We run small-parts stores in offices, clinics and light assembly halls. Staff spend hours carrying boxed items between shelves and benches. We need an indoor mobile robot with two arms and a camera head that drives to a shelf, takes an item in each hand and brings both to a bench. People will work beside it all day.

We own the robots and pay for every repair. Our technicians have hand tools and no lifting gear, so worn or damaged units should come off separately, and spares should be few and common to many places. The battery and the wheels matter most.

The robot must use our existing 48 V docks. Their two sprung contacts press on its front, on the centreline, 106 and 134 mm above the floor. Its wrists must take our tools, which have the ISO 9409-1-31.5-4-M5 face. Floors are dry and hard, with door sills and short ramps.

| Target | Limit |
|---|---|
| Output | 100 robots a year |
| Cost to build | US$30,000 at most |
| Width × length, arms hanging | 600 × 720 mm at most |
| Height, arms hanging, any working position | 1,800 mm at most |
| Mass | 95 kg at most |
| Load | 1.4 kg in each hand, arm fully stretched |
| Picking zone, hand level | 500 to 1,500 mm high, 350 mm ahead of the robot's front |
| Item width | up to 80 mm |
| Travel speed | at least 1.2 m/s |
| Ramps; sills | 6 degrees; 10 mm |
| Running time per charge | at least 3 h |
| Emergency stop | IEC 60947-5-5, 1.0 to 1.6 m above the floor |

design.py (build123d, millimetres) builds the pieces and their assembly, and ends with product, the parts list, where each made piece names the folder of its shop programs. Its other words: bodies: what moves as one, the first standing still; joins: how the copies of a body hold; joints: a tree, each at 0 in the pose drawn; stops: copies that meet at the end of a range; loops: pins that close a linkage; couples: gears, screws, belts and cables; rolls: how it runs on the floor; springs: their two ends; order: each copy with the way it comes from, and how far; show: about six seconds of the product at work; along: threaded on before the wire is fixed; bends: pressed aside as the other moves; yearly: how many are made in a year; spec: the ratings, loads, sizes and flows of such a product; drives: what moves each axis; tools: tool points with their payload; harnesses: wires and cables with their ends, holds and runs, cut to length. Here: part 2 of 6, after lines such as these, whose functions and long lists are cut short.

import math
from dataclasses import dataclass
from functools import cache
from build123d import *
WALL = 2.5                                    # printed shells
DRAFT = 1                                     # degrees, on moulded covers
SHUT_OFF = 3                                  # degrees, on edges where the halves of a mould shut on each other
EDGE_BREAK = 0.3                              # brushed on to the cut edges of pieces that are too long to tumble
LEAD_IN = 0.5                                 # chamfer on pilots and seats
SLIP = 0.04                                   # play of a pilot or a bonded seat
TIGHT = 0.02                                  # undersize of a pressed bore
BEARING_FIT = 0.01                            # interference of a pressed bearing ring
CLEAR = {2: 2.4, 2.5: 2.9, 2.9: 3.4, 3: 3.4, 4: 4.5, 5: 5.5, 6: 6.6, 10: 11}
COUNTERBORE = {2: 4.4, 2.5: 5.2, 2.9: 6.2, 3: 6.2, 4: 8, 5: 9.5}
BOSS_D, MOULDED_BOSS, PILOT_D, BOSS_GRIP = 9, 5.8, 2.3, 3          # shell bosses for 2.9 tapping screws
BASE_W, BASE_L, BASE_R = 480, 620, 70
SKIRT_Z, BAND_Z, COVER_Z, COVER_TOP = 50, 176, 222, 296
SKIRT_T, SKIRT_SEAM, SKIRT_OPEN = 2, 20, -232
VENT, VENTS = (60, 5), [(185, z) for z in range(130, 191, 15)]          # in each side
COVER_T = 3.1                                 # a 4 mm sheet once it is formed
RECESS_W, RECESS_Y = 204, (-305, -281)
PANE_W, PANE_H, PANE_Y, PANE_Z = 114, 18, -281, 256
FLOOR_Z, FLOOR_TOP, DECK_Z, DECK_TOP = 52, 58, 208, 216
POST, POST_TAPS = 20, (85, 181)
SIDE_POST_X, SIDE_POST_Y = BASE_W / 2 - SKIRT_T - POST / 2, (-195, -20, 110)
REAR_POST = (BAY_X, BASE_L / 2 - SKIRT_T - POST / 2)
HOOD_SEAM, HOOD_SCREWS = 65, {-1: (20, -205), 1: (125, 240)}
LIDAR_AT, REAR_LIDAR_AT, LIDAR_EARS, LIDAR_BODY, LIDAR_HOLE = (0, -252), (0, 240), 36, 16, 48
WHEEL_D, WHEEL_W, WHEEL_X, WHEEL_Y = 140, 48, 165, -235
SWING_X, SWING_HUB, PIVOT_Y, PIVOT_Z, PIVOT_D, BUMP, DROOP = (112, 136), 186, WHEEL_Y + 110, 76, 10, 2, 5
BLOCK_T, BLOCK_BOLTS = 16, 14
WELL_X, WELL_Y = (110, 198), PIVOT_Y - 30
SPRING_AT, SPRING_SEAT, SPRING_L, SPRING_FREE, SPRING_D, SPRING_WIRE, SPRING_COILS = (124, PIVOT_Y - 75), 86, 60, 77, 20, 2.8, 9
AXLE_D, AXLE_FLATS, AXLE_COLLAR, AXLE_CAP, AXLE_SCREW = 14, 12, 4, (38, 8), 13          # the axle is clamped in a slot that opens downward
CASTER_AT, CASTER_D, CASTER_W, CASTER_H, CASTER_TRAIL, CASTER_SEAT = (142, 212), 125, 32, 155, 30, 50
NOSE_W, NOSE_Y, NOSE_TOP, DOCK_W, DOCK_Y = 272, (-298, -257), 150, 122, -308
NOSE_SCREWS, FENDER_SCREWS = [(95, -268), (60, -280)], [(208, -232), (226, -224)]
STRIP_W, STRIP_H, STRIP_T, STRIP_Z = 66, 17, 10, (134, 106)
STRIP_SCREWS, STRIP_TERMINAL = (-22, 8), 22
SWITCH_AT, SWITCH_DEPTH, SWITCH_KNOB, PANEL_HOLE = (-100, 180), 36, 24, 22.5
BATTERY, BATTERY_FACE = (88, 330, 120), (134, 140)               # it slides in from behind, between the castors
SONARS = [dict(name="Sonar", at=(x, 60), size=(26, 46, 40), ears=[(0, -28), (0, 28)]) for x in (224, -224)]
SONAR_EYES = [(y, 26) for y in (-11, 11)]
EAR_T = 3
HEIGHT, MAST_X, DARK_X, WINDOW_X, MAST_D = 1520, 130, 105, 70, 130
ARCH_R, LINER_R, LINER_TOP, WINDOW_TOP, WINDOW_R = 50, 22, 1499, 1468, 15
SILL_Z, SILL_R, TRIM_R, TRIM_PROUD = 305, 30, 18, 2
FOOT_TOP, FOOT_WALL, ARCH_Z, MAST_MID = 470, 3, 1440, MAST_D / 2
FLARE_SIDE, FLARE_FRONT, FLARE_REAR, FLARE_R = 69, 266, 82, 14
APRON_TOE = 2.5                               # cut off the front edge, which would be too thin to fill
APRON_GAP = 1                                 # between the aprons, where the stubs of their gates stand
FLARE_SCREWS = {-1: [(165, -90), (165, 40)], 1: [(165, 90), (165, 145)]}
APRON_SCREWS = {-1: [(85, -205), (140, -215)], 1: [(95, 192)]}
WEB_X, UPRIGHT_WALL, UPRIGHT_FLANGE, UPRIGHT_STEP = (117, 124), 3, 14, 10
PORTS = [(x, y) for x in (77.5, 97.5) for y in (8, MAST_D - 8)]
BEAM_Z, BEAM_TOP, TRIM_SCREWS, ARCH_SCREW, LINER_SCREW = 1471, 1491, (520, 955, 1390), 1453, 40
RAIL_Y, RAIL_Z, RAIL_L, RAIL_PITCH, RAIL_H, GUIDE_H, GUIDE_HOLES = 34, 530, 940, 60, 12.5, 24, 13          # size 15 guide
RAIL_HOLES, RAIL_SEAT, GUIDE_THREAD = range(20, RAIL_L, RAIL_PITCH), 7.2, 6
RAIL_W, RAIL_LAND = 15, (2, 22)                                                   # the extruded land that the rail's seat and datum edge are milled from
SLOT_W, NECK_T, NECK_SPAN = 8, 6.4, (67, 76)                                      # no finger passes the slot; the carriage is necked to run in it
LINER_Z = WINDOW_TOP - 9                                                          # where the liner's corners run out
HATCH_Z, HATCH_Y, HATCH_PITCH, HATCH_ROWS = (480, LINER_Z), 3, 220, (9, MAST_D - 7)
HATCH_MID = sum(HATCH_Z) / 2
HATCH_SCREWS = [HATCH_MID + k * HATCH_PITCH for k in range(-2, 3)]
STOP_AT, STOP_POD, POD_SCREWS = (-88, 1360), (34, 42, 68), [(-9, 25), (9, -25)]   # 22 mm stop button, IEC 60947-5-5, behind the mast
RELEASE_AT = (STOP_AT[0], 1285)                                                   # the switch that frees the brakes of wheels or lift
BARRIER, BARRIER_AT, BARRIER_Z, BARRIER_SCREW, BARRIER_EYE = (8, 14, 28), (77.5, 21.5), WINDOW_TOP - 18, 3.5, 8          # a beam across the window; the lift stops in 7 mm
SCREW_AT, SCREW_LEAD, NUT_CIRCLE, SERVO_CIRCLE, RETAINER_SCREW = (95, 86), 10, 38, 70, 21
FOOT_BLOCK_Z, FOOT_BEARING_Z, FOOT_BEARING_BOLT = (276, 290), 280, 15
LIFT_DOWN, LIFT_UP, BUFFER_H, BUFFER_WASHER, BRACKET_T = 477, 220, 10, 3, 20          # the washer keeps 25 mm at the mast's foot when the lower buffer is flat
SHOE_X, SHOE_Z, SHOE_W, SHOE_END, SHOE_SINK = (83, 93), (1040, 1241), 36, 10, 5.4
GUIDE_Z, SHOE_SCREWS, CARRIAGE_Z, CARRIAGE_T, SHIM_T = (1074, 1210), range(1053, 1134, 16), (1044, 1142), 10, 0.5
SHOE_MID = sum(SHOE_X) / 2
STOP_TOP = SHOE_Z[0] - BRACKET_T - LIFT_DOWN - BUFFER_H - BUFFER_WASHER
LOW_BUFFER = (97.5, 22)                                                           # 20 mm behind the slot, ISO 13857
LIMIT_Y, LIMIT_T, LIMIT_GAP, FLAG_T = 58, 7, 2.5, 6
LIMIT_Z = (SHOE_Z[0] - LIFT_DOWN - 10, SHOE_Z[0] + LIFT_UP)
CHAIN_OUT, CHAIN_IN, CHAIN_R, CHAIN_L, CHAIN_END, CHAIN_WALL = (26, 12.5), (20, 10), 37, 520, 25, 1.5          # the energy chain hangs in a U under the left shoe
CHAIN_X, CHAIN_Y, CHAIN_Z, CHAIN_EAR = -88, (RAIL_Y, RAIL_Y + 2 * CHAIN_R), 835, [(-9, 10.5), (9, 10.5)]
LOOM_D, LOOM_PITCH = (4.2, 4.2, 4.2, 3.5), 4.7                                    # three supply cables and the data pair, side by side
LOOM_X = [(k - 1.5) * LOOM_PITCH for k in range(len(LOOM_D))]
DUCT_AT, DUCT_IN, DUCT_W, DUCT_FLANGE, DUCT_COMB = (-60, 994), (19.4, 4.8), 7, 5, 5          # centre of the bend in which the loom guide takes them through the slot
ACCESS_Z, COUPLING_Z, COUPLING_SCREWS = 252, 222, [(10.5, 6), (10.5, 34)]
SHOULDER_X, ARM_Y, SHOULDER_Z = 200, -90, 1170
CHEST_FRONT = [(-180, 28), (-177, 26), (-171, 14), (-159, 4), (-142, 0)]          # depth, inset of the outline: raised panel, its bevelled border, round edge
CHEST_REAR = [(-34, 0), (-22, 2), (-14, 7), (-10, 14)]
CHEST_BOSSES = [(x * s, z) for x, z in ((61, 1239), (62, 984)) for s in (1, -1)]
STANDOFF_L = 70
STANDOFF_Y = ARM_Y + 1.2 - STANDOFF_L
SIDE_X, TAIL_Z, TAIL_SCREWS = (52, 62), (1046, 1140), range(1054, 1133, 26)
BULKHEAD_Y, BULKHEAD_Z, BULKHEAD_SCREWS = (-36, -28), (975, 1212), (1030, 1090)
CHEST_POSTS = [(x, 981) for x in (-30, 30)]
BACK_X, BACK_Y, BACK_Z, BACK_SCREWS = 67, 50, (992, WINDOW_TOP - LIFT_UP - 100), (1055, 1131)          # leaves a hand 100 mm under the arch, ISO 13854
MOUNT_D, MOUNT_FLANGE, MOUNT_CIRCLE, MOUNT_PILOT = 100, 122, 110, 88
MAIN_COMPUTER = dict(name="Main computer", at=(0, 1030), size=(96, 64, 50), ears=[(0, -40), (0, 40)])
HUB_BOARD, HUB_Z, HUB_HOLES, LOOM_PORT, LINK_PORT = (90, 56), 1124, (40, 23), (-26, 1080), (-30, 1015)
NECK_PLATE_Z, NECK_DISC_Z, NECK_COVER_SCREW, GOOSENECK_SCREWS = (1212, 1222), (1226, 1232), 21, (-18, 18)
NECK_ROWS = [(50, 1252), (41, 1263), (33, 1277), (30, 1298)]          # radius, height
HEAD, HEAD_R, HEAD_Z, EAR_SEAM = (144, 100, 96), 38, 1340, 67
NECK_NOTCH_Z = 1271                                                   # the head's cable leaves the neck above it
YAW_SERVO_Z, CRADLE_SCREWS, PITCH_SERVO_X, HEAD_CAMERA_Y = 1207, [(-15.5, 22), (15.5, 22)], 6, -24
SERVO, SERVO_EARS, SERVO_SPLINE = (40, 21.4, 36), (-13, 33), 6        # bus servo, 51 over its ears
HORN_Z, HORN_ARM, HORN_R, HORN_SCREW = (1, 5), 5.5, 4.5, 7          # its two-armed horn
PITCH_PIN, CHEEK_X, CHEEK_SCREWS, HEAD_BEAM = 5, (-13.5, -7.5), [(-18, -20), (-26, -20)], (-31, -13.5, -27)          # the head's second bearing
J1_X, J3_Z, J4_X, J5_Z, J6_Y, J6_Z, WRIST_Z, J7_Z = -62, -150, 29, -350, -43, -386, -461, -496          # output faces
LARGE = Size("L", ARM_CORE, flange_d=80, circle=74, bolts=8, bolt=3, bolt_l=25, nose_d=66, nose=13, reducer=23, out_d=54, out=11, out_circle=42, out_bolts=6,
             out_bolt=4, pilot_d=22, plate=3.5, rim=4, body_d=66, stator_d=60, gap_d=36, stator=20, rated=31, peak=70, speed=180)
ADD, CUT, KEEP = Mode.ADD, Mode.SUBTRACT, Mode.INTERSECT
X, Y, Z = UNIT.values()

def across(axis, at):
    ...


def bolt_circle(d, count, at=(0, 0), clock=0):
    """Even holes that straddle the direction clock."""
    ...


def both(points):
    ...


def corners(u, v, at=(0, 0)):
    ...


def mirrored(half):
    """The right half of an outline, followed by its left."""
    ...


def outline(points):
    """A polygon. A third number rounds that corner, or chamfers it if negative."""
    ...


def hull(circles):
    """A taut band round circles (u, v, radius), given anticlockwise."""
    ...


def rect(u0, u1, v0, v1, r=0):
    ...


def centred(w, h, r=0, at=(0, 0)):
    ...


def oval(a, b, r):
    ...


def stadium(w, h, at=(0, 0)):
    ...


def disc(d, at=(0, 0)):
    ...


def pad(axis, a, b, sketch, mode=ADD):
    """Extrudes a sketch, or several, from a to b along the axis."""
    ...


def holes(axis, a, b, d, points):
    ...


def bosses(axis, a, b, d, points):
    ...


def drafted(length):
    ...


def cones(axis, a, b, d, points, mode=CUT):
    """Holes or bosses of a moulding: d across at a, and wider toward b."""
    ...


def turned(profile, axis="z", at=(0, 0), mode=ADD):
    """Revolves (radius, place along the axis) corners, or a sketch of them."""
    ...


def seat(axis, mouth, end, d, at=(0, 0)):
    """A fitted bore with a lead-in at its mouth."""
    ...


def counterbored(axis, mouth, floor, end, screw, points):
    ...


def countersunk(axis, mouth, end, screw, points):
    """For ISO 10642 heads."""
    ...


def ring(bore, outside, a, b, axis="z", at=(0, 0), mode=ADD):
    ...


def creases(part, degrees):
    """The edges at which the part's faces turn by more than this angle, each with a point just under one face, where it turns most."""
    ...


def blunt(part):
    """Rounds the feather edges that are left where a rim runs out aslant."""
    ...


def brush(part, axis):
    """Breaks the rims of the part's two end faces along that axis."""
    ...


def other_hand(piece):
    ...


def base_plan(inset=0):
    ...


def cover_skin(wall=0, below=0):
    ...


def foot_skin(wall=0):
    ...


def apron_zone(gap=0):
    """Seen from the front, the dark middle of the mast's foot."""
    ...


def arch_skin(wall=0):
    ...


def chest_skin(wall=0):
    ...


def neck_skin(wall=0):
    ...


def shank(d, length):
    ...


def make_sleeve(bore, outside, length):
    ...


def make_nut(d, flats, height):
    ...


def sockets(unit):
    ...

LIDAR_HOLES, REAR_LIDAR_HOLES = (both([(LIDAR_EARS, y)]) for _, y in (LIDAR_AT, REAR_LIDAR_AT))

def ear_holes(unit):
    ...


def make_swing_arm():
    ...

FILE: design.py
def make_axle_cap():
    length, t = AXLE_CAP
    with BuildPart() as p:
        pad("z", -t, 0, centred(SWING_X[1] - SWING_X[0] - 1, length, 3))
        holes("z", -t, 0, CLEAR[5], [(0, -AXLE_SCREW), (0, AXLE_SCREW)])
    return p.part


def make_swing_arm_left():
    return other_hand(make_swing_arm())


def make_pivot_block():
    with BuildPart() as p:
        pad("x", -BLOCK_T / 2, BLOCK_T / 2, outline(mirrored([(21, FLOOR_TOP), (21, PIVOT_Z + 13, 8)])))
        seat("x", -BLOCK_T / 2, 0, PIVOT_D + 0.02, (0, PIVOT_Z))
        seat("x", BLOCK_T / 2, 0, PIVOT_D + 0.02, (0, PIVOT_Z))
        holes("z", FLOOR_TOP, FLOOR_TOP + 14, 6, [(0, -BLOCK_BOLTS), (0, BLOCK_BOLTS)])
        holes("z", PIVOT_Z, PIVOT_Z + 13, 5, [(0, 0)])
    return p.part


def make_wheel_spring():
    return make_sleeve(SPRING_D - 2 * SPRING_WIRE, SPRING_D, SPRING_L)


def make_flanged_bush():
    with BuildPart() as p:
        turned([(PIVOT_D / 2 + 0.025, -16), (7 + TIGHT, -16, -0.4), (7 + TIGHT, 0), (9, 0), (9, 1), (PIVOT_D / 2 + 0.025, 1)])
    return p.part


def make_hub_stator():
    inner, outer = (x - WHEEL_X for x in SWING_X)
    with BuildPart() as p:
        pad("x", inner - 0.2, outer, disc(AXLE_D))
        pad("x", inner - 0.2, outer, centred(30, AXLE_FLATS), KEEP)
        turned([(0, outer), (10, outer), (10, -16), (44, -16), (44, 16), (0, 16)], "x")
        pad("x", inner - AXLE_COLLAR, inner - 0.2, disc(AXLE_D))
    return p.part


def make_hub_rotor():
    half = WHEEL_W / 2
    with BuildPart() as p:
        turned([(10.05, -half), (56, -half), (56, half - 8), (63, half - 8), (63, half + 3, 6), (24, half + 6), (0, half + 6), (0, 16.1), (44.5, 16.1), (44.5, -16.1), (10.05, -16.1)], "x")
    return p.part


def make_tyre():
    with BuildPart() as p:
        turned([(56, -WHEEL_W / 2), (WHEEL_D / 2, -WHEEL_W / 2, 11), (WHEEL_D / 2, WHEEL_W / 2 - 8, 7), (56, WHEEL_W / 2 - 8)], "x")
    return p.part


def make_caster_stem():
    top, r = CASTER_H, CASTER_SEAT / 2
    with BuildPart() as p:
        turned([(0, top - 20), (22, top - 20), (22, top - 14), (10, top - 14), (10, top - 8), (r, top - 8), (r, top), (5, top), (5, top + 18), (0, top + 18)])
    return p.part


def make_caster_fork():
    axle, top, half = (CASTER_TRAIL, CASTER_D / 2), CASTER_H, CASTER_W / 2 + 0.2
    with BuildPart() as p:
        turned([(0, top - 25), (30, top - 25), (30, top - 8.05), (10.05, top - 8.05), (10.05, top - 13.95), (22.05, top - 13.95), (22.05, top - 20.05), (0, top - 20.05)])
        for s in (1, -1):
            pad("x", s * half, s * (half + 3), hull([(*axle, 11), (22, top - 23, 0), (-22, top - 23, 0)]))
        pad("x", -half, half, disc(10, axle))
    return p.part


def make_caster_wheel():
    half = CASTER_W / 2
    with BuildPart() as p:
        turned([(5.03, -half), (CASTER_D / 2, -half, 10), (CASTER_D / 2, half, 10), (5.03, half)], "x")
    return p.part


def skirt(y0, y1):
    with BuildPart() as p:
        pad("z", SKIRT_Z, COVER_Z - 1, base_plan())
        pad("z", SKIRT_Z, COVER_Z, base_plan(SKIRT_T), CUT)
        pad("z", SKIRT_Z, COVER_Z, rect(-BASE_W, BASE_W, y0, y1), KEEP)
        holes("x", -BASE_W, BASE_W, 5, [(y, z) for y in SIDE_POST_Y for z in POST_TAPS])
    return p.part


def brush_skirt(part):
    chamfer([edge for edge in creases(part, 60) if edge.length > 2 * SKIRT_T], EDGE_BREAK)


def make_front_skirt():
    with BuildPart() as p:
        add(skirt(-BASE_L, SKIRT_SEAM - 0.5))
        pad("x", -BASE_W, BASE_W, rect(-BASE_L, SKIRT_OPEN, 0, BAND_Z, 4), CUT)
        brush_skirt(p.part)
    return p.part


def make_rear_skirt():
    with BuildPart() as p:
        add(skirt(SKIRT_SEAM + 0.5, BASE_L))
        holes("y", 0, BASE_L, 5, both([(REAR_POST[0], z) for z in POST_TAPS]))
        pad("y", 0, BASE_L, centred(BATTERY[0] + 3, BATTERY[2] + 3, 5, (0, FLOOR_TOP + BATTERY[2] / 2)), CUT)
        holes("y", 0, BASE_L, PANEL_HOLE, [SWITCH_AT])
        pad("x", -BASE_W, BASE_W, [stadium(*VENT, at) for at in VENTS], CUT)
        holes("x", -BASE_W, BASE_W, 19, [(SONARS[0]["at"][1] + y, DECK_Z - z) for y, z in SONAR_EYES])
        brush_skirt(p.part)
    return p.part


def make_nose():
    def plan(wall):
        return outline(mirrored([(NOSE_W / 2 - wall, NOSE_Y[0] + wall, 25 - wall), (NOSE_W / 2 - wall, NOSE_Y[1] + wall)]))
    with BuildPart() as dock:
        pad("y", DOCK_Y, NOSE_Y[0] + 1, outline(mirrored([(DOCK_W / 2, 65, 14), (DOCK_W / 2, NOSE_TOP)])))
        chamfer(dock.faces().sort_by(Axis.Y)[0].edges().sort_by(Axis.Z)[:-1], 8)
    with BuildPart() as p:
        pad("z", SKIRT_Z - 2, NOSE_TOP, plan(0))
        pad("z", SKIRT_Z - 2, FLOOR_TOP, plan(3), CUT)
        pad("z", FLOOR_TOP + 3, NOSE_TOP, plan(3), CUT)
        add(dock.part)
        bosses("z", FLOOR_TOP, FLOOR_TOP + 10, BOSS_D, both(NOSE_SCREWS))
        holes("z", FLOOR_TOP, FLOOR_TOP + 10, PILOT_D, both(NOSE_SCREWS))
        pad("z", FLOOR_TOP, FLOOR_TOP + 3, rect(-46, 46, LIDAR_AT[1] - 10, 0, 6), CUT)
        pad("y", DOCK_Y, DOCK_Y - 2 + STRIP_T, [stadium(STRIP_W + 0.6, STRIP_H + 0.6, (0, z)) for z in STRIP_Z], CUT)
        holes("y", DOCK_Y, NOSE_Y[0] + 4, CLEAR[4], [(x, z) for x in STRIP_SCREWS for z in STRIP_Z])
        holes("y", DOCK_Y, NOSE_Y[0] + 4, 10, [(STRIP_TERMINAL, z) for z in STRIP_Z])          # each lug bears on a brass sleeve, clear of the plastic
    return p.part


def make_lidar_window():
    with BuildPart() as p:
        for wall, mode in ((0, ADD), (2, CUT)):
            pad("z", NOSE_TOP, BAND_Z - 0.5, outline(mirrored([(DOCK_W / 2 - 8 - 0.4 * wall, DOCK_Y + wall, 6 - wall), (DOCK_W / 2 + 4 - 1.4 * wall, DOCK_Y + 12)])), mode)
    return p.part


def make_charging_strip():
    with BuildPart() as p:
        pad("y", 0, STRIP_T, stadium(STRIP_W, STRIP_H))
        holes("y", STRIP_T, STRIP_T - 7.5, 4, [(x, 0) for x in (*STRIP_SCREWS, STRIP_TERMINAL)])
    return p.part


def make_fender():
    centre = (BASE_W / 2 - BASE_R, BASE_R - BASE_L / 2)
    def corner(wall):
        with BuildPart() as body:
            turned([(0, SKIRT_Z - 2 + wall), (BASE_R - 4 - wall, SKIRT_Z - 2 + wall, 9 - wall), (BASE_R - 4 - wall, BAND_Z + 4 + wall), (0, BAND_Z + 4 + wall)], at=centre)
            pad("z", 0, 200, rect(WELL_X[1] + 1 + wall, BASE_W, -BASE_L, -244.5 - wall), KEEP)
        return body.part
    with BuildPart() as p:
        add(corner(0))
        add(corner(WALL), mode=CUT)
        pad("z", FLOOR_TOP, FLOOR_TOP + 9, rect(WELL_X[1] + 3, 232, -246, -218))
        holes("z", FLOOR_TOP, FLOOR_TOP + 9, PILOT_D, FENDER_SCREWS)
    return p.part


def make_fender_left():
    return other_hand(make_fender())


def make_lidar():
    with BuildPart() as p:
        pad("z", 0, LIDAR_BODY, centred(56, 56, 8))
        pad("z", 0, EAR_T, stadium(2 * LIDAR_EARS + 12, 14))
        turned([(0, LIDAR_BODY), (23, LIDAR_BODY), (22, 38, 3), (0, 38)])
        holes("z", 0, EAR_T, CLEAR[4], both([(LIDAR_EARS, 0)]))
        sockets("Lidar")
    return p.part


def recess_plan(grow=0):
    return rect(-RECESS_W / 2 - grow, RECESS_W / 2 + grow, RECESS_Y[0] - grow, RECESS_Y[1] + grow, 10 + grow)


def mast_opening():
    return rect(-MAST_X, MAST_X, -6, MAST_D + 6, 12)


FOOT_SCREWS = {end: both(FLARE_SCREWS[end] + APRON_SCREWS[end]) for end in (-1, 1)}


def top_cover(end):
    """The hood parts beside the mast, so that each half slides off the electrics"""
    with BuildPart() as p:
        add(cover_skin())
        add(cover_skin(COVER_T, 1), mode=CUT)
        pad("y", HOOD_SEAM + end * 0.2, end * BASE_L, rect(-BASE_W, BASE_W, 0, HEIGHT), KEEP)
        pad("z", COVER_Z, COVER_TOP, [recess_plan() if end < 0 else disc(LIDAR_HOLE, REAR_LIDAR_AT), mast_opening()], CUT)
        holes("z", COVER_TOP - 5, COVER_TOP, 5.2, both([HOOD_SCREWS[end]]) + REAR_LIDAR_HOLES * (end > 0))
        holes("z", COVER_TOP - 5, COVER_TOP, 3.6, FOOT_SCREWS[end])
    return p.part


def make_top_cover():
    return top_cover(-1)


def make_rear_top_cover():
    return top_cover(1)


def make_camera_bezel():
    def hollow(wall):
        with BuildPart() as body:
            loft([across("y", PANE_Y - 4 + wall) * centred(PANE_W + 22 + 2 * wall, 42 + 2 * wall, 12 + wall, (0, PANE_Z + 10)),
                  across("y", RECESS_Y[0] - 6) * centred(RECESS_W + 2 * wall, 56 + 2 * wall, 18 + wall, (0, PANE_Z + 13))])
        return body.part
    with BuildPart() as face:
        add(cover_skin())
        add(cover_skin(COVER_T + 2, 1), mode=CUT)
        pad("z", COVER_Z + 6, COVER_TOP, recess_plan(-0.3), KEEP)
    with BuildPart() as flange:
        add(cover_skin(COVER_T + 0.1))
        add(cover_skin(COVER_T + 2.5, 1), mode=CUT)
        pad("z", COVER_Z + 5, COVER_TOP, recess_plan(5), KEEP)
    with BuildPart() as p:
        add(hollow(WALL))
        add(cover_skin(1), mode=KEEP)
        pad("z", COVER_Z + 6, COVER_TOP, recess_plan(-0.6), KEEP)
        add([face.part, flange.part])
        pad("y", PANE_Y - 3, PANE_Y, stadium(PANE_W + 5, PANE_H + 5, (0, PANE_Z)))
        add(hollow(0), mode=CUT)
        pad("y", PANE_Y - 5, PANE_Y - 2, stadium(PANE_W + 0.5, PANE_H + 0.5, (0, PANE_Z)), CUT)
        pad("y", PANE_Y - 5, PANE_Y + 1, stadium(PANE_W - 6, PANE_H - 3, (0, PANE_Z)), CUT)
        blunt(p.part)
    return p.part


def make_camera_window():
    with BuildPart() as p:
        pad("z", 0, 2, stadium(PANE_W, PANE_H))
    return p.part


def make_stop_button():
    """The panel's face is z = 0."""
    with BuildPart() as p:
        turned([(0, -38), (11, -38), (11, 0), (14.5, 0), (14.5, 6, -1), (9, 6), (9, 12), (19, 12), (19, 22, 6), (0, 22)])
    return p.part


def make_release_switch():
    """The panel's face is z = 0."""
    with BuildPart() as p:
        turned([(0, -38), (11, -38), (11, 0), (14.5, 0), (14.5, 8, -1), (0, 8)])
        pad("z", 8, 22, centred(26, 7, 2))
    return p.part


def make_main_switch():
    """A battery isolator. Its body lies behind the panel, whose back is z = 0."""
    with BuildPart() as p:
        pad("z", -SWITCH_DEPTH, 0, centred(48, 48, 8))
        turned([(0, 0), (11, 0), (11, 12, -1), (0, 12)])
        pad("z", 12, SWITCH_KNOB, centred(6, 20, 2))
    return p.part


# =====================================================================================================================
# Mast and lift
# =====================================================================================================================
def upright_section(grow=0):
    x0, x1, x2, step = WINDOW_X - grow, DARK_X + grow, WEB_X[1] + grow, UPRIGHT_STEP - grow
    front = [(x0, -grow, 2), (x1, -grow, 0.5), (x1, step, 0.5), (x2, step, 2)]
    return [*front, *[(x, MAST_D - y, r) for x, y, r in front[::-1]]]


def upright_hollow():
    (high, wide), inner, rear = RAIL_LAND, WINDOW_X + UPRIGHT_WALL, MAST_D - UPRIGHT_FLANGE
    land = [(WEB_X[0] - x, RAIL_Y + s * wide / 2, 0) for x, s in ((0, -1), (high, -1), (high, 1), (0, 1))]
    return [(inner, UPRIGHT_FLANGE, 0), (WEB_X[0], UPRIGHT_FLANGE, 1.5), *land, (WEB_X[0], rear, 1.5), (inner, rear, 0)]


def upright_voids():
    return [[(83.5, y0, 2), (91.5, y0, 2), (91.5, y0 + 8, 2), (83.5, y0 + 8, 2)] for y0 in (UPRIGHT_WALL, MAST_D - UPRIGHT_WALL - 8)]


def upright():
    """Above the foot its inner wall is cut away, which opens it to the mill and to the fitter."""
    with BuildPart() as p:
        pad("z", DECK_TOP, BEAM_Z, outline(upright_section()))
        pad("z", DECK_TOP, BEAM_Z, [outline(v) for v in (upright_hollow(), *upright_voids())], CUT)
        pad("x", WINDOW_X, WINDOW_X + UPRIGHT_WALL, rect(HATCH_Y, MAST_D + 20, HATCH_Z[0], HEIGHT, 6.5), CUT)
        pad("x", WEB_X[0] - RAIL_LAND[0], WEB_X[0], rect(UPRIGHT_FLANGE + 2, RAIL_Y + RAIL_W / 2, HATCH_Z[0] + 10, HEIGHT, 6.5), CUT)          # the rail's seat
        holes("x", WINDOW_X, WINDOW_X + UPRIGHT_WALL + 8.5, 3, [(y, z) for y in HATCH_ROWS for z in HATCH_SCREWS])
        holes("z", DECK_TOP, DECK_TOP + 21, 6, PORTS)
        holes("z", BEAM_Z, BEAM_Z - 14, 5, PORTS)
        holes("x", *WEB_X, 4, [(RAIL_Y, RAIL_Z + z) for z in RAIL_HOLES] + [(MAST_MID, z) for z in (*TRIM_SCREWS, ARCH_SCREW)])
    return p.part


STOP_HOLES = [(LOW_BUFFER[1] + y, STOP_TOP - 14) for y in (0, 13)]
FOOT_BEARING_HOLES = [(SCREW_AT[1] + y, sum(FOOT_BLOCK_Z) / 2) for y in (-FOOT_BEARING_BOLT, FOOT_BEARING_BOLT)]
CHAIN_HOLES = [(CHAIN_Y[1], CHAIN_Z + z) for z in (7, 18)]
LIMIT_HOLES = [(LIMIT_Y, z + step) for z in LIMIT_Z for step in (-5, 5)]
POD_HOLES = [(at[0] + x, at[1] + z) for at in (STOP_AT, RELEASE_AT) for x, z in POD_SCREWS]
BARRIER_HOLES = both([(BARRIER_AT[0], BARRIER_AT[1] + y) for y in (-BARRIER_SCREW, BARRIER_SCREW)])


def make_drive_upright():
    with BuildPart() as p:
        add(upright())
        countersunk("x", WEB_X[1], WEB_X[0], 5, STOP_HOLES + FOOT_BEARING_HOLES)
        holes("x", WINDOW_X, WINDOW_X + UPRIGHT_WALL, 11, [(SCREW_AT[1] + COUPLING_SCREWS[1][0], COUPLING_Z + COUPLING_SCREWS[1][1])])          # key hole for the coupling
    return p.part


def make_cable_upright():
    with BuildPart() as p:
        add(other_hand(upright()))
        countersunk("x", -WEB_X[1], -WEB_X[0], 3, CHAIN_HOLES + LIMIT_HOLES)
        holes("y", MAST_D, MAST_D - UPRIGHT_FLANGE, 16, [STOP_AT, RELEASE_AT])
        holes("y", MAST_D, MAST_D - 8, 3, POD_HOLES)
        pad("x", -WINDOW_X, -WINDOW_X - UPRIGHT_WALL, centred(54, 40, 12, (SCREW_AT[1], ACCESS_Z)), CUT)          # cable way
    return p.part


def hatch(front, rear, row, corner):
    with BuildPart() as p:
        low, high = HATCH_Z[0] + 0.5, HATCH_Z[1] - 0.5
        pad("x", WINDOW_X, WINDOW_X + UPRIGHT_WALL, outline([(front, low, corner), (rear, low, 1), (rear, high, 1), (front, high, corner)]))
        brush(p.part, Axis.X)
        countersunk("x", WINDOW_X, WINDOW_X + UPRIGHT_WALL, 3, [(row, z) for z in HATCH_SCREWS])
    return p.part

def make_slot_strip():
    """It has an eye for the light barrier at each end, so that it fits either upright."""
    with BuildPart() as p:
        add(hatch(HATCH_Y + 0.5, RAIL_Y - SLOT_W / 2, HATCH_ROWS[0], 6.5))
        holes("x", WINDOW_X, WINDOW_X + UPRIGHT_WALL, BARRIER_EYE, [(BARRIER_AT[1], z) for z in (BARRIER_Z, 2 * HATCH_MID - BARRIER_Z)])
    return p.part


def make_mast_hatch():          # blocks, ball nut, chain and cables are reached behind it
    return hatch(RAIL_Y + SLOT_W / 2, MAST_D, HATCH_ROWS[1], 1)


def make_stop_housing():
    w, depth, h = STOP_POD
    face = MAST_D + depth
    with BuildPart() as p:
        pad("y", MAST_D, MAST_D + 4, centred(w, h, 5, STOP_AT))
        pad("y", MAST_D, face, centred(w, w + 4, 10, STOP_AT))
        pad("y", MAST_D, face - 3, centred(w - 2 * WALL, w + 4 - 2 * WALL, 10 - WALL, STOP_AT), CUT)
        holes("y", MAST_D, face, PANEL_HOLE, [STOP_AT])
        holes("y", MAST_D, face, CLEAR[3], POD_HOLES[:2])
    return p.part


def trim_section():
    front = [(DARK_X + 0.4, -TRIM_PROUD, 0.6), (MAST_X, -TRIM_PROUD, TRIM_R)]
    inside = [(DARK_X + 0.4, 0, 0.6), (MAST_X - 2, 0, TRIM_R - 2), (MAST_X - 2, MAST_MID - 6, 1), (WEB_X[1], MAST_MID - 6, 0.6)]
    flip = lambda points: [(x, MAST_D - y, r) for x, y, r in points]
    return [*front, *flip(front)[::-1], *flip(inside), *inside[::-1]]


def make_side_cover():
    with BuildPart() as p:
        pad("z", FOOT_TOP + 0.5, ARCH_Z - 0.5, outline(trim_section()))
        brush(p.part, Axis.Z)
        countersunk("x", MAST_X, WEB_X[1], 4, [(MAST_MID, z) for z in TRIM_SCREWS])
    return p.part


@cache
def upright_room():
    """What the flares leave free for the uprights."""
    low, high = COVER_TOP - 5, FOOT_TOP + 5
    gaps = ((low, 0.4 + drafted(high - low)), (high, 0.4))
    with BuildPart() as p:
        loft([across("z", z) * outline([(WINDOW_X - 2 - gap if x < WINDOW_X else x, y) for x, y, _ in upright_section(gap)]) for z, gap in gaps], ruled=True)
        mirror(about=Plane.YZ)
    return p.part


@cache
def apron_notches():
    """What the aprons leave free for the uprights. The mould shuts on their faces."""
    def section(z):
        lean = (FOOT_TOP - z) * math.tan(math.radians(SHUT_OFF))
        return across("z", z) * rect(WINDOW_X + 1.2 - lean, DARK_X + 1 + lean, -0.4 - lean, MAST_D + 0.4 + lean)
    with BuildPart() as p:
        loft([section(COVER_TOP - 5), section(FOOT_TOP + 5)], ruled=True)
        mirror(about=Plane.YZ)
    return p.part


@cache
def foot_shell(dark):
    screws = both([s for spots in (APRON_SCREWS if dark else FLARE_SCREWS).values() for s in spots])
    with BuildPart() as posts:
        cones("z", COVER_TOP - 9, FOOT_TOP, MOULDED_BOSS, screws, ADD)
        cones("z", COVER_TOP + 20, COVER_TOP - 9, PILOT_D - 0.5, screws)
    with BuildPart() as room:
        add(foot_skin(FOOT_WALL))
        add(posts.part, mode=CUT)
    with BuildPart() as p:
        add(foot_skin())
        add(room.part, mode=CUT)
        add(apron_notches() if dark else upright_room(), mode=CUT)
        if dark:
            cones("z", COVER_TOP, SILL_Z + 5, BOSS_D, both([HOOD_SCREWS[-1]]))          # the hood's two screws show in the sill
            toe = APRON_TOE - TRIM_PROUD - FLARE_FRONT
            pad("x", -BASE_W, BASE_W, outline([(-BASE_L, COVER_TOP - 1), (toe, COVER_TOP - 1), (toe + 1, COVER_TOP + 5), (-BASE_L, COVER_TOP + 5)]), CUT)
    return p.part


def foot_piece(end, dark):
    with BuildPart() as middle:
        pad("y", -BASE_L, BASE_L, apron_zone(0 if dark else 0.4))
        if not dark:
            holes("z", 0, HEIGHT, BOSS_D + 1, FLARE_SCREWS[end])
    with BuildPart() as p:
        add(foot_shell(dark))
        pad("y", MAST_MID + end * (APRON_GAP / 2 if dark else 0.2), end * BASE_L, rect(-BASE_W if dark else 0, BASE_W, 0, HEIGHT), KEEP)
        add(middle.part, mode=KEEP if dark else CUT)
        if not dark:
            blunt(p.part)
    return p.part


def make_front_apron():
    return foot_piece(-1, True)


def make_rear_apron():
    return foot_piece(1, True)


@cache
def make_front_flare():
    return foot_piece(-1, False)


def make_front_flare_left():
    return other_hand(make_front_flare())


@cache
def make_rear_flare():          # split from the front flare to fit the printer
    return foot_piece(1, False)


def make_rear_flare_left():
    return other_hand(make_rear_flare())


def liner_outline(grow=0):
    return rect(-DARK_X - grow, DARK_X + grow, ARCH_Z - 60, LINER_TOP + grow, LINER_R + grow)


def make_arch():
    with BuildPart() as p:
        add(arch_skin())
        add(arch_skin(WALL), mode=CUT)
        pad("y", -9, MAST_D + 9, liner_outline(0.4), CUT)
        for s in (1, -1):
            bosses("x", s * WEB_X[1], s * (MAST_X - 1), 14, [(MAST_MID, ARCH_SCREW)])
            countersunk("x", s * MAST_X, s * WEB_X[1], 4, [(MAST_MID, ARCH_SCREW)])
    return p.part


def make_arch_liner():
    with BuildPart() as p:
        pad("y", 0, MAST_D, liner_outline())
        pad("y", 0, MAST_D, outline(mirrored([(WINDOW_X - 0.3, LINER_Z), (WINDOW_X - 0.3, BEAM_Z), (MAST_X, BEAM_Z), (MAST_X, HEIGHT)])), KEEP)
        pad("y", 0, MAST_D, rect(-WINDOW_X, WINDOW_X, ARCH_Z - 60, WINDOW_TOP, WINDOW_R), CUT)
        pad("z", BEAM_Z, HEIGHT, rect(-MAST_X, MAST_X, 2, MAST_D - 2), CUT)
        countersunk("z", WINDOW_TOP, BEAM_Z, 3, both([(LINER_SCREW, MAST_MID)]))
    return p.part


def make_top_beam():
    front = mirrored([(DARK_X - 1, 2.5, 2), (DARK_X - 1, 40, 8), (116, 52, 8)])
    with BuildPart() as p:
        pad("z", BEAM_Z, BEAM_TOP, outline(mirrored([*front[:3], (116, 112, 8), (DARK_X - 1, MAST_D - 2.5, 3)])))
        pad("z", BEAM_Z, BEAM_TOP, [rect(-62, 62, y, y + 38, 10) for y in (17, MAST_D - 55)], CUT)
        holes("z", BEAM_Z, BEAM_TOP, CLEAR[5], both(PORTS))
        holes("z", BEAM_Z, BEAM_TOP, CLEAR[3], BARRIER_HOLES)
        holes("z", BEAM_Z, BEAM_TOP, 24, [SCREW_AT])
        seat("z", BEAM_TOP, BEAM_TOP - 15.8, 28 - BEARING_FIT, SCREW_AT)          # two 7001 bearings
        holes("z", BEAM_TOP, BEAM_TOP - 10, 4, [(SCREW_AT[0], SCREW_AT[1] + s * RETAINER_SCREW) for s in (1, -1)])
        holes("z", BEAM_Z, BEAM_Z + 10, 4, both([(SHOE_MID, RAIL_Y)]))
        holes("z", BEAM_Z, BEAM_Z + 7, 3, both([(LINER_SCREW, MAST_MID)]))
    return p.part


def make_bearing_retainer():
    with BuildPart() as p:
        pad("z", 0, 4, centred(42, 2 * RETAINER_SCREW + 12, 10))
        holes("z", 0, 4, 24, [(0, 0)])
        holes("z", 0, 4, CLEAR[4], [(0, RETAINER_SCREW), (0, -RETAINER_SCREW)])
    return p.part


def make_foot_bearing_block():
    with BuildPart() as p:
        pad("z", *FOOT_BLOCK_Z, rect(77, WEB_X[0], SCREW_AT[1] - 22, SCREW_AT[1] + 22, 2))
        holes("z", *FOOT_BLOCK_Z, 22, [SCREW_AT])
        seat("z", FOOT_BLOCK_Z[1], FOOT_BEARING_Z - 2, 26 + SLIP, SCREW_AT)          # the 6000 bearing floats 2 mm each way, as mast and screw grow unequally
        holes("x", WEB_X[0], WEB_X[0] - 12, 5, FOOT_BEARING_HOLES)
    return p.part


def make_stop_block():
    with BuildPart() as p:
        pad("z", STOP_TOP - 20, STOP_TOP, rect(LOW_BUFFER[0] - 7.5, WEB_X[0], UPRIGHT_FLANGE + 2, RAIL_Y + RAIL_W / 2 - 0.5))
        holes("x", WEB_X[0], WEB_X[0] - 12, 5, STOP_HOLES)
        holes("z", STOP_TOP, STOP_TOP - 10, 4, [LOW_BUFFER])
    return p.part


def make_buffer():
    with BuildPart() as p:
        turned([(0, -8), (2, -8), (2, 0), (7.5, 0), (7.5, BUFFER_H, 2), (0, BUFFER_H)])
    return p.part


def rail_section(play=0):
    w = RAIL_W / 2 + play
    return outline(mirrored([(w, -play), (w, 5), (w - 2, 7), (w, 9), (w, RAIL_H + play, -1)]))


def make_rail():
    with BuildPart() as p:
        pad("x", 0, RAIL_L, rail_section())
        holes("z", RAIL_H, 0, CLEAR[4], [(x, 0) for x in RAIL_HOLES])
        holes("z", RAIL_H, RAIL_SEAT, 7.5, [(x, 0) for x in RAIL_HOLES])
    return p.part


def make_guide_block():
    with BuildPart() as p:
        pad("x", -28.5, 28.5, rect(-17, 17, 4.5, GUIDE_H, 1))
        pad("x", -28.5, 28.5, rail_section(0.03), CUT)
        holes("z", GUIDE_H, GUIDE_H - GUIDE_THREAD, 4, corners(GUIDE_HOLES, GUIDE_HOLES))
    return p.part


def make_shoe():
    with BuildPart() as p:
        pad("x", *SHOE_X, rect(-SHOE_W / 2, SHOE_W / 2, *SHOE_Z))
        counterbored("x", SHOE_X[0], SHOE_X[0] + SHOE_SINK, SHOE_X[1], 4, [h for z in GUIDE_Z for h in corners(GUIDE_HOLES, GUIDE_HOLES, (0, z))])
        counterbored("x", SHOE_X[1], SHOE_X[1] - SHOE_SINK, SHOE_X[0], 4, [(0, z) for z in SHOE_SCREWS])
        holes("z", SHOE_Z[0], SHOE_Z[0] + 13, 5, [(SHOE_MID, -SHOE_END), (SHOE_MID, SHOE_END)])
    return p.part


def make_carriage_plate():
    front, rear, edge = RAIL_Y - CARRIAGE_T / 2, RAIL_Y + CARRIAGE_T / 2, SHOE_X[0] - SHIM_T
    with BuildPart() as p:
        pad("y", front, rear, rect(-edge, edge, *CARRIAGE_Z))
        pad("y", front, rear, centred(76, 50, 16, (0, sum(CARRIAGE_Z) / 2)), CUT)
        holes("y", front, rear, CLEAR[5], both([(sum(SIDE_X) / 2, z) for z in TAIL_SCREWS]))
        holes("y", front, rear, 3, [(0, z) for z in BACK_SCREWS])
        for s in (1, -1):
            for face, way in ((front, -1), (rear, 1)):
                pad("y", face, RAIL_Y + way * NECK_T / 2, rect(*sorted(s * x for x in NECK_SPAN), *CARRIAGE_Z), CUT)
            holes("x", s * edge, s * (edge - 13), 4, [(RAIL_Y, z) for z in SHOE_SCREWS])
    return p.part


def make_shim():          # picked from 0.1 to 1 mm thick to suit the measured span of the rails
    with BuildPart() as p:
        pad("x", SHOE_X[0] - SHIM_T, SHOE_X[0], rect(-CARRIAGE_T / 2, CARRIAGE_T / 2, *CARRIAGE_Z, 1))
        holes("x", 0, SHOE_X[0], CLEAR[4], [(0, z) for z in SHOE_SCREWS])
    return p.part


SHOE_END_HOLES = [(SHOE_MID, RAIL_Y + y) for y in (-SHOE_END, SHOE_END)]
FLAG_HOLES, CHAIN_SCREWS = [(-x, y) for x, y in SHOE_END_HOLES], [(CHAIN_X + x, CHAIN_Y[0] + y) for x, y in CHAIN_EAR]


def make_nut_bracket():
    low = SHOE_Z[0] - BRACKET_T
    with BuildPart() as p:
        pad("z", low, SHOE_Z[0], outline([(82, 16, 4), (103, 16, 2), (103, 50, 10), (115, 62, 6), (115, 110, 6), (75, 110, 6), (75, 62, 6), (82, 54, 10)]))
        seat("z", low, SHOE_Z[0], 28 + SLIP, SCREW_AT)
        holes("z", low, low + 13, 5, bolt_circle(NUT_CIRCLE, 4, SCREW_AT))
        counterbored("z", low, low + 10, SHOE_Z[0], 5, SHOE_END_HOLES)
    return p.part


def make_limit_flag():
    tip, (inner, outer) = LIMIT_T + LIMIT_GAP - WEB_X[0], (-SHOE_MID + x for x in (7, -7))
    with BuildPart() as p:
        pad("z", SHOE_Z[0] - FLAG_T, SHOE_Z[0], outline([(inner, 16, 3), (inner, LIMIT_Y + 4, 6), (tip, LIMIT_Y + 4, 1), (tip, LIMIT_Y - 7, 1), (outer, LIMIT_Y - 7, 3), (outer, 16, 3)]))
        holes("z", SHOE_Z[0] - FLAG_T, SHOE_Z[0], CLEAR[5], FLAG_HOLES)
    return p.part


def make_loom_guide():
    """A closed duct. It carries the chain's moving end, and bends the cables through the upright's slot, one above the other. A comb in its mouth grips them."""
    (x, z), top, (wide, deep), half = DUCT_AT, SHOE_Z[0] - FLAG_T, DUCT_IN, CHAIN_OUT[0] / 2
    bend = 2 * (x - CHAIN_X)
    with BuildPart() as p:
        ring(bend - wide - 3, bend + wide + 3, RAIL_Y - DUCT_W / 2, RAIL_Y + DUCT_W / 2, "y", DUCT_AT)
        pad("y", 0, MAST_D, rect(-MAST_X, x, z, top), KEEP)
        pad("z", z, top, centred(2 * half, 10, at=(CHAIN_X, RAIL_Y)))
        pad("z", top - DUCT_FLANGE, top, centred(2 * half, SHOE_W, 3, (CHAIN_X, RAIL_Y)))
        pad("z", z, z + 10, [rect(u - 4, u + 4, RAIL_Y, v + 4) for u, v in CHAIN_SCREWS])
        ring(bend - wide, bend + wide, RAIL_Y - deep / 2, RAIL_Y + deep / 2, "y", DUCT_AT, CUT)
        pad("x", x, x + DUCT_COMB, centred(DUCT_W, wide + 3, at=(RAIL_Y, z + bend / 2)))
        pad("x", x, x + DUCT_COMB, [centred(2, 2 * LOOM_X[-1], at=(RAIL_Y, z + bend / 2)), *[disc(d, (RAIL_Y, z + bend / 2 - dx)) for d, dx in zip(LOOM_D, LOOM_X)]], CUT)
        holes("z", top - DUCT_FLANGE, top, CLEAR[5], FLAG_HOLES)
        holes("z", z, z + 10, PILOT_D, CHAIN_SCREWS)
    return p.part


def chain_end():
    """Its comb clamps each cable by itself."""
    pad("z", 0, CHAIN_END, centred(*CHAIN_OUT, 1))
    pad("z", 0, CHAIN_END, [disc(d, (x, 0)) for d, x in zip(LOOM_D, LOOM_X)], CUT)


def make_fixed_chain_end():
    web = -WEB_X[0] - CHAIN_X
    with BuildPart() as p:
        pad("z", 0, CHAIN_END, rect(web, 0, -5, 5))
        chain_end()
        holes("x", web, web + 7, 3, [(0, z - CHAIN_Z) for _, z in CHAIN_HOLES])
    return p.part


def make_moving_chain_end():
    with BuildPart() as p:
        pad("z", CHAIN_END - 4, CHAIN_END, rect(-CHAIN_OUT[0] / 2, CHAIN_OUT[0] / 2, 0, CHAIN_EAR[0][1] + 4, 1))
        chain_end()
        holes("z", 0, CHAIN_END, CLEAR[2.9], CHAIN_EAR)
    return p.part


def chain_links(mode):
    """The whole U, of which the straight leg under the carriage is cut away or kept."""
    (near, far), heads, (wide, deep), (room, high) = CHAIN_Y, (DUCT_AT[1] - CHAIN_END, CHAIN_Z), CHAIN_OUT, CHAIN_IN
    low = (sum(heads) - CHAIN_L + math.pi * CHAIN_R) / 2 - CHAIN_R
    def band(t):
        return outline([(near + t, heads[0]), (near + t, low + t, CHAIN_R - t), (far - t, low + t, CHAIN_R - t), (far - t, heads[1]),
                        (far + t, heads[1]), (far + t, low - t, CHAIN_R + t), (near - t, low - t, CHAIN_R + t), (near - t, heads[0])])
    with BuildPart() as p:
        pad("x", -room / 2 - CHAIN_WALL, room / 2 + CHAIN_WALL, band(deep / 2))
        pad("x", -room / 2, room / 2, band(high / 2), CUT)
        pad("x", -room / 2, room / 2, [centred(16, 12, at=(y, z)) for y, head in zip(CHAIN_Y, heads) for z in range(head - 10, int(low) + CHAIN_R + 6, -20)], CUT)          # between the cross bars
        pad("z", low + CHAIN_R, heads[0], centred(2 * wide, 2 * deep, at=(0, near)), mode)
    return p.part


def make_energy_chain():
    return chain_links(CUT)


def make_moving_chain_leg():
    return chain_links(KEEP)


def make_limit_switch():
    with BuildPart() as p:
        pad("x", -LIMIT_T, 0, centred(12, 26))
        holes("x", -LIMIT_T, 0, 3, [(0, -5), (0, 5)])
    return p.part


def make_barrier_half(lens):
    """Sensor or reflector. It hangs under z = 0 and looks along +x."""
    w, depth, h = BARRIER
    with BuildPart() as p:
        pad("z", -h, 0, centred(w, depth, 1))
        holes("z", 0, -6, 3, [(0, -BARRIER_SCREW), (0, BARRIER_SCREW)])
        holes("x", w / 2, w / 2 - 0.5, lens, [(0, BARRIER_Z - BEAM_Z)])
    return p.part


def make_ball_screw():
    foot, head = (10 + BEARING_FIT) / 2, (12 + BEARING_FIT) / 2
    with BuildPart() as p:
        turned([(0, 243), (foot, 243, -LEAD_IN), (foot, FOOT_BEARING_Z + 8), (8, FOOT_BEARING_Z + 8, -1), (8, BEAM_TOP - 15.8), (head, BEAM_TOP - 15.8),
                (head, BEAM_TOP + 11, -LEAD_IN), (0, BEAM_TOP + 11)])
    return p.part


def make_ball_nut():          # DIN 69051 flange
    with BuildPart() as p:
        turned([(8.03, -10), (24, -10), (24, 0), (14, 0), (14, 37, -1), (8.03, 37)])
        pad("z", -10, 37, centred(40, 60), KEEP)
        holes("z", -10, 0, CLEAR[5], bolt_circle(NUT_CIRCLE, 4))
    return p.part


def make_bearing_nut():
    with BuildPart() as p:
        add(make_nut(12, 19, 8))
        ring(16.5, 30, 0, 1.5, mode=CUT)
    return p.part


def make_coupling():
    with BuildPart() as p:
        turned([(7, 0), (16, 0, -1), (16, 40, -1), (5, 40), (5, 19), (7, 19)])
        for z0, z1 in ((0, 12), (28, 40)):
            pad("z", z0, z1, rect(-0.6, 0.6, 0, 20), CUT)
        counterbored("x", -16, -4, 0, 4, COUPLING_SCREWS)
        holes("x", 0, 16, 4, COUPLING_SCREWS)
    return p.part


def make_lift_motor():
    with BuildPart() as p:
        pad("z", -8, 0, centred(60, 60, 4))
        pad("z", -138, -8, centred(60, 60, -18))
        pad("z", 0, 3, disc(50))
        holes("z", -8, 0, CLEAR[5], bolt_circle(SERVO_CIRCLE, 4))
        turned([(0, -80.1), (16.5, -80.1), (16.5, -19.9), (7.03, -19.9), (7.03, 3), (0, 3)], mode=CUT)
        sockets("Lift motor")
    return p.part


def make_lift_rotor():
    with BuildPart() as p:
        turned([(0, -80), (16, -80), (16, -20), (7, -20), (7, 30, -LEAD_IN), (0, 30)])
    return p.part


# =====================================================================================================================
# Shells in two halves, screwed together from behind
# =====================================================================================================================
def half_shell(skin, rear, seam, screws, posts=(), post_y=0, bore=holes):
    """The front or rear half of a skin. seam: its (y, z) corners from the bottom up. screws: (x, z, y of the seam) of the bosses,
    whose spigots locate the halves. posts: (x, z) where the rear half bears on its link, at post_y. bore: cones, if it is moulded."""
    way = 1 if rear else -1
    with BuildPart() as room:
        add(skin(WALL))
        for x, z, y in screws:
            bore("y", y - 30 * way, 300 * way, BOSS_D, [(x, z)])
        if rear and posts:
            bore("y", post_y, 300, BOSS_D, posts)
    with BuildPart() as p:
        add(skin())
        add(room.part, mode=CUT)
        pad("x", -300, 300, outline([*seam, (way * 400, seam[-1][1]), (way * 400, seam[0][1])]), KEEP)
        for x, z, y in screws:
            if rear:
                bore("y", y + BOSS_GRIP, 300, COUNTERBORE[2.9], [(x, z)])
                holes("y", y, y + BOSS_GRIP, CLEAR[2.9], [(x, z)])
                holes("y", y, y + 1.2, 5.8, [(x, z)])
            else:
                bosses("y", y, y + 1, 5.2, [(x, z)])
                bore("y", y - 8, y + 1, PILOT_D, [(x, z)])
        if rear and posts:
            bore("y", post_y + 4, 300, COUNTERBORE[3], posts)
            holes("y", post_y, post_y + 4, CLEAR[3], posts)
    return p.part


def flat_seam(y):
    return [(y, -2000), (y, 2000)]


# =====================================================================================================================
# Chest, neck and head
# =====================================================================================================================
def make_side_plate():
    axis, tail = (ARM_Y, SHOULDER_Z), RAIL_Y - CARRIAGE_T / 2
    r = MOUNT_FLANGE / 2
    with BuildPart() as p:
        pad("x", *SIDE_X, outline([(ARM_Y - r, SHOULDER_Z - r, r), (-70, SHOULDER_Z - r, 12), (-44, 1020, 6), (-22, 1020, 6), (-22, TAIL_Z[0], 8), (tail, TAIL_Z[0]),
                                   (tail, TAIL_Z[1]), (-22, TAIL_Z[1], 8), (-22, SHOULDER_Z + 45, 12), (-50, SHOULDER_Z + r, 20), (ARM_Y - r, SHOULDER_Z + r, r)]))
        holes("x", *SIDE_X, MOUNT_PILOT, [axis])
        chamfer(p.edges(Select.LAST).filter_by(GeomType.CIRCLE), LEAD_IN)
        holes("x", *SIDE_X, 5, bolt_circle(MOUNT_CIRCLE, 6, axis, 90))
        holes("x", *SIDE_X, CLEAR[4], [(sum(BULKHEAD_Y) / 2, z) for z in BULKHEAD_SCREWS])
        holes("y", tail, tail - 13, 5, [(sum(SIDE_X) / 2, z) for z in TAIL_SCREWS])
    return p.part


def make_bulkhead():
    mid = sum(BULKHEAD_Y) / 2
    with BuildPart() as p:
        pad("y", *BULKHEAD_Y, rect(-SIDE_X[0], SIDE_X[0], *BULKHEAD_Z))
        pad("y", *BULKHEAD_Y, [centred(70, 34, 10, (0, 1176)), stadium(40, 18, LOOM_PORT), disc(20, LINK_PORT)], CUT)
        holes("y", *BULKHEAD_Y, 4, ear_holes(MAIN_COMPUTER))
        holes("y", *BULKHEAD_Y, 3, corners(*HUB_HOLES, (0, HUB_Z)) + CHEST_POSTS)
        holes("z", BULKHEAD_Z[1], BULKHEAD_Z[1] - 13, 4, both([(12, mid)]))
        for s in (1, -1):
            holes("x", s * SIDE_X[0], s * (SIDE_X[0] - 13), 4, [(mid, z) for z in BULKHEAD_SCREWS])
    return p.part


def make_shoulder_mount():
    j, foot = LARGE, SIDE_X[1] - SHOULDER_X - J1_X
    room, pilot = j.flange_d / 2 + 1, (MOUNT_PILOT - SLIP) / 2
    with BuildPart() as p:
        turned([(j.nose_d / 2, -4), (MOUNT_D / 2, -4, 2), (MOUNT_D / 2, foot + 8, 0.5), (MOUNT_FLANGE / 2, foot + 8, -LEAD_IN), (MOUNT_FLANGE / 2, foot, -LEAD_IN),
                (pilot, foot), (pilot, foot - 3, -LEAD_IN), (room, foot - 3, -LEAD_IN), (room, -j.nose), (j.nose_d / 2, -j.nose, -LEAD_IN)])
        holes("z", -4, -j.nose, j.bolt, bolt_circle(j.circle, j.bolts))
        holes("z", foot, foot + 8, CLEAR[5], bolt_circle(MOUNT_CIRCLE, 6))
    return p.part


def chest_port(d):
    """A round opening in both halves, which part at u = 0. Its flanks lean there, where the mould shuts on them"""
    r, lean = d / 2, math.radians(SHUT_OFF + 1)
    tip, flank = r / math.sin(lean), r / math.cos(lean)
    return outline([(0, -flank), (tip, 0, r), (0, flank), (-tip, 0, r)])


SHOULDER_PORT = Pos(ARM_Y, SHOULDER_Z) * chest_port(MOUNT_D + 1)
NECK_PORT = Pos(0, ARM_Y) * Rot(0, 0, 90) * chest_port(2 * NECK_ROWS[0][0] + 3)


def chest_half(rear):
    with BuildPart() as p:
        add(half_shell(chest_skin, rear, flat_seam(ARM_Y), [(x, z, ARM_Y) for x, z in CHEST_BOSSES if rear], CHEST_POSTS, BULKHEAD_Y[1], cones))
        for s in (1, -1):
            pad("x", s * 90, s * 120, SHOULDER_PORT, CUT)
        pad("z", NECK_PLATE_Z[1], HEAD_Z, NECK_PORT, CUT)
    return p.part


def make_chest_front():
    with BuildPart() as posts:
        cones("y", STANDOFF_Y, CHEST_FRONT[0][0], MOULDED_BOSS, CHEST_BOSSES, ADD)
        cones("y", STANDOFF_Y - 13, STANDOFF_Y, PILOT_D - 0.3, CHEST_BOSSES)
        add(chest_skin(1), mode=KEEP)
    with BuildPart() as p:
        add([chest_half(False), posts.part])
    return p.part


def make_standoff():
    with BuildPart() as p:
        turned([*shank(2.9, 8), (1.45, 0), (2.8, 0), (2.8, STANDOFF_L, -0.4), (1.5, STANDOFF_L), (1.5, STANDOFF_L - 10), (0, STANDOFF_L - 10)])
    return p.part


def make_chest_rear():
    with BuildPart() as p:
        add(chest_half(True))
        pad("y", -30, 0, rect(WALL - BACK_X, BACK_X - WALL, BACK_Z[0] + WALL, BACK_Z[1] - WALL, 4), CUT)
        extrude([across("y", -30) * oval((x, 972), (x, 986), 2) for x in (-45, -15, -5, 5, 15, 45)], amount=30, dir=Y, taper=DRAFT, mode=CUT)          # air inlet
    return p.part


def make_carriage_cover():
    front, plate = CHEST_REAR[-1][0] + 0.5, RAIL_Y + CARRIAGE_T / 2
    with BuildPart() as p:
        pad("y", front, BACK_Y, rect(-BACK_X, BACK_X, *BACK_Z, 8))
        fillet(p.faces().sort_by(Axis.Y)[-1].edges(), 5)
        pad("y", front, BACK_Y - WALL, rect(WALL - BACK_X, BACK_X - WALL, BACK_Z[0] + WALL, BACK_Z[1] - WALL, 8 - WALL), CUT)
        pad("x", -80, 80, rect(front - 9, plate + 2, DUCT_AT[1] + 13, CARRIAGE_Z[1] + 1, 2), CUT)
        bosses("y", plate, BACK_Y - 1, BOSS_D + 1, [(0, z) for z in BACK_SCREWS])
        counterbored("y", BACK_Y, plate + 4, plate, 3, [(0, z) for z in BACK_SCREWS])
        pad("y", plate, BACK_Y, [stadium(70, 4, (0, z)) for z in range(1068, 1119, 10)], CUT)          # air outlet
    return p.part


def make_neck_plate():
    back = BULKHEAD_Y[1] - ARM_Y + 3
    with BuildPart() as p:
        pad("z", *NECK_PLATE_Z, outline(mirrored([(21, -21, 21), (21, back, 3)])))
        holes("z", *NECK_PLATE_Z, 28, [(0, 0)])
        seat("z", NECK_PLATE_Z[1], NECK_PLATE_Z[1] - 7, 32 - BEARING_FIT)          # 6804 bearing
        counterbored("z", NECK_PLATE_Z[1], NECK_PLATE_Z[1] - 4, NECK_PLATE_Z[0], 4, both([(12, sum(BULKHEAD_Y) / 2 - ARM_Y)]))
        holes("z", *NECK_PLATE_Z, 3, CRADLE_SCREWS)
    return p.part


def make_servo_cradle():
    top, ears = NECK_PLATE_Z[0], YAW_SERVO_Z - 6
    with BuildPart() as p:
        pad("z", ears, top, rect(-20, 20, -18, 38, 5))
        pad("z", ears, top, rect(-SERVO[1] / 2 - 0.3, SERVO[1] / 2 + 0.3, -10.3, SERVO[0] - 9.7), CUT)
        holes("z", YAW_SERVO_Z + 1.5, top, 26, [(0, 0)])
        holes("z", ears, ears + 7, PILOT_D, [(0, y) for y in SERVO_EARS])
        counterbored("z", ears, top - 4, top, 3, CRADLE_SCREWS)
    return p.part


def make_servo():
    """Its output stands on the origin, along +z."""
    length, width, height = SERVO
    with BuildPart() as p:
        pad("z", -height, 0, rect(-10, length - 10, -width / 2, width / 2, 1.5))
        pad("z", -9, -6, rect(SERVO_EARS[0] - 2.6, SERVO_EARS[1] + 2.6, -9, 9, 1.5))
        holes("z", -9, -6, 3.2, [(x, 0) for x in SERVO_EARS])
        turned([(0, -12.05), (6.05, -12.05), (6.05, -5.95), (SERVO_SPLINE / 2 + 0.05, -5.95), (SERVO_SPLINE / 2 + 0.05, 0), (0, 0)], mode=CUT)
        sockets("Head servo")
    return p.part


def make_servo_output():
    with BuildPart() as p:
        turned([(0, -12), (6, -12), (6, -6), (SERVO_SPLINE / 2, -6), (SERVO_SPLINE / 2, HORN_Z[0]), (0, HORN_Z[0])])
        pad("z", *HORN_Z, oval((0, -HORN_ARM), (0, HORN_ARM), HORN_R))
        holes("z", *HORN_Z, 3, [(0, -HORN_SCREW), (0, HORN_SCREW)])
    return p.part


def make_neck_spindle():
    low, journal = YAW_SERVO_Z + HORN_Z[1], (20 + BEARING_FIT) / 2
    with BuildPart() as p:
        turned([(0, low), (journal, low, -LEAD_IN), (journal, NECK_PLATE_Z[1]), (11.7, NECK_PLATE_Z[1]), (11.7, NECK_DISC_Z[0]), (26, NECK_DISC_Z[0], -LEAD_IN),
                (26, NECK_DISC_Z[1], -LEAD_IN), (0, NECK_DISC_Z[1])])
        counterbored("z", NECK_DISC_Z[0], NECK_DISC_Z[0] + 2, NECK_DISC_Z[1], 4, [(0, y) for y in GOOSENECK_SCREWS])
        counterbored("z", NECK_DISC_Z[1], NECK_DISC_Z[1] - 4, low, 3, both([(HORN_SCREW, 0)]))
        holes("z", *NECK_DISC_Z, 3, both([(NECK_COVER_SCREW, 0)]))
    return p.part

def make_gooseneck():
    foot = NECK_DISC_Z[1]
    with BuildPart() as p:
        pad("x", -4, 4, outline([(-24, foot), (24, foot), (26, 1274, 20), (51, 1295, 12), (44, 1326, 12), (2, HEAD_Z + 11, 8), (-10.5, HEAD_Z + 8, 8), (-10.5, HEAD_Z - 7, 8),
                                 (33, 1316, 4), (38, 1299, 6), (14, 1283, 10), (4, foot + 16, 8), (-24, foot + 14, 4)]))
        pad("x", PITCH_SERVO_X - HORN_Z[1], 4, oval((-15, HEAD_Z), (HORN_ARM, HEAD_Z), HORN_R + 0.1), CUT)          # takes the servo's horn
        holes("x", -4, 4, CLEAR[3], both([(HORN_SCREW, HEAD_Z)]))
        holes("x", -4, 4, PITCH_PIN - TIGHT, [(0, HEAD_Z)])
        holes("z", foot, foot + 10.5, 4, [(0, y) for y in GOOSENECK_SCREWS])
    return p.part


def make_neck_cover():
    screws = both([(NECK_COVER_SCREW, 0)])
    with BuildPart() as room:
        add(neck_skin(WALL))
        holes("z", NECK_DISC_Z[1], HEAD_Z, BOSS_D, screws)
    with BuildPart() as p:
        add(neck_skin())
        add(room.part, mode=CUT)
        pad("z", NECK_PLATE_Z[1], HEAD_Z, rect(-5, 5, -14, 60, 2), CUT)          # gooseneck
        pad("z", NECK_NOTCH_Z, HEAD_Z, rect(-14, 0, -14, 60, 2), CUT)          # cable
        counterbored("z", HEAD_Z, NECK_DISC_Z[1] + 4, NECK_DISC_Z[1], 3, screws)
    return p.part
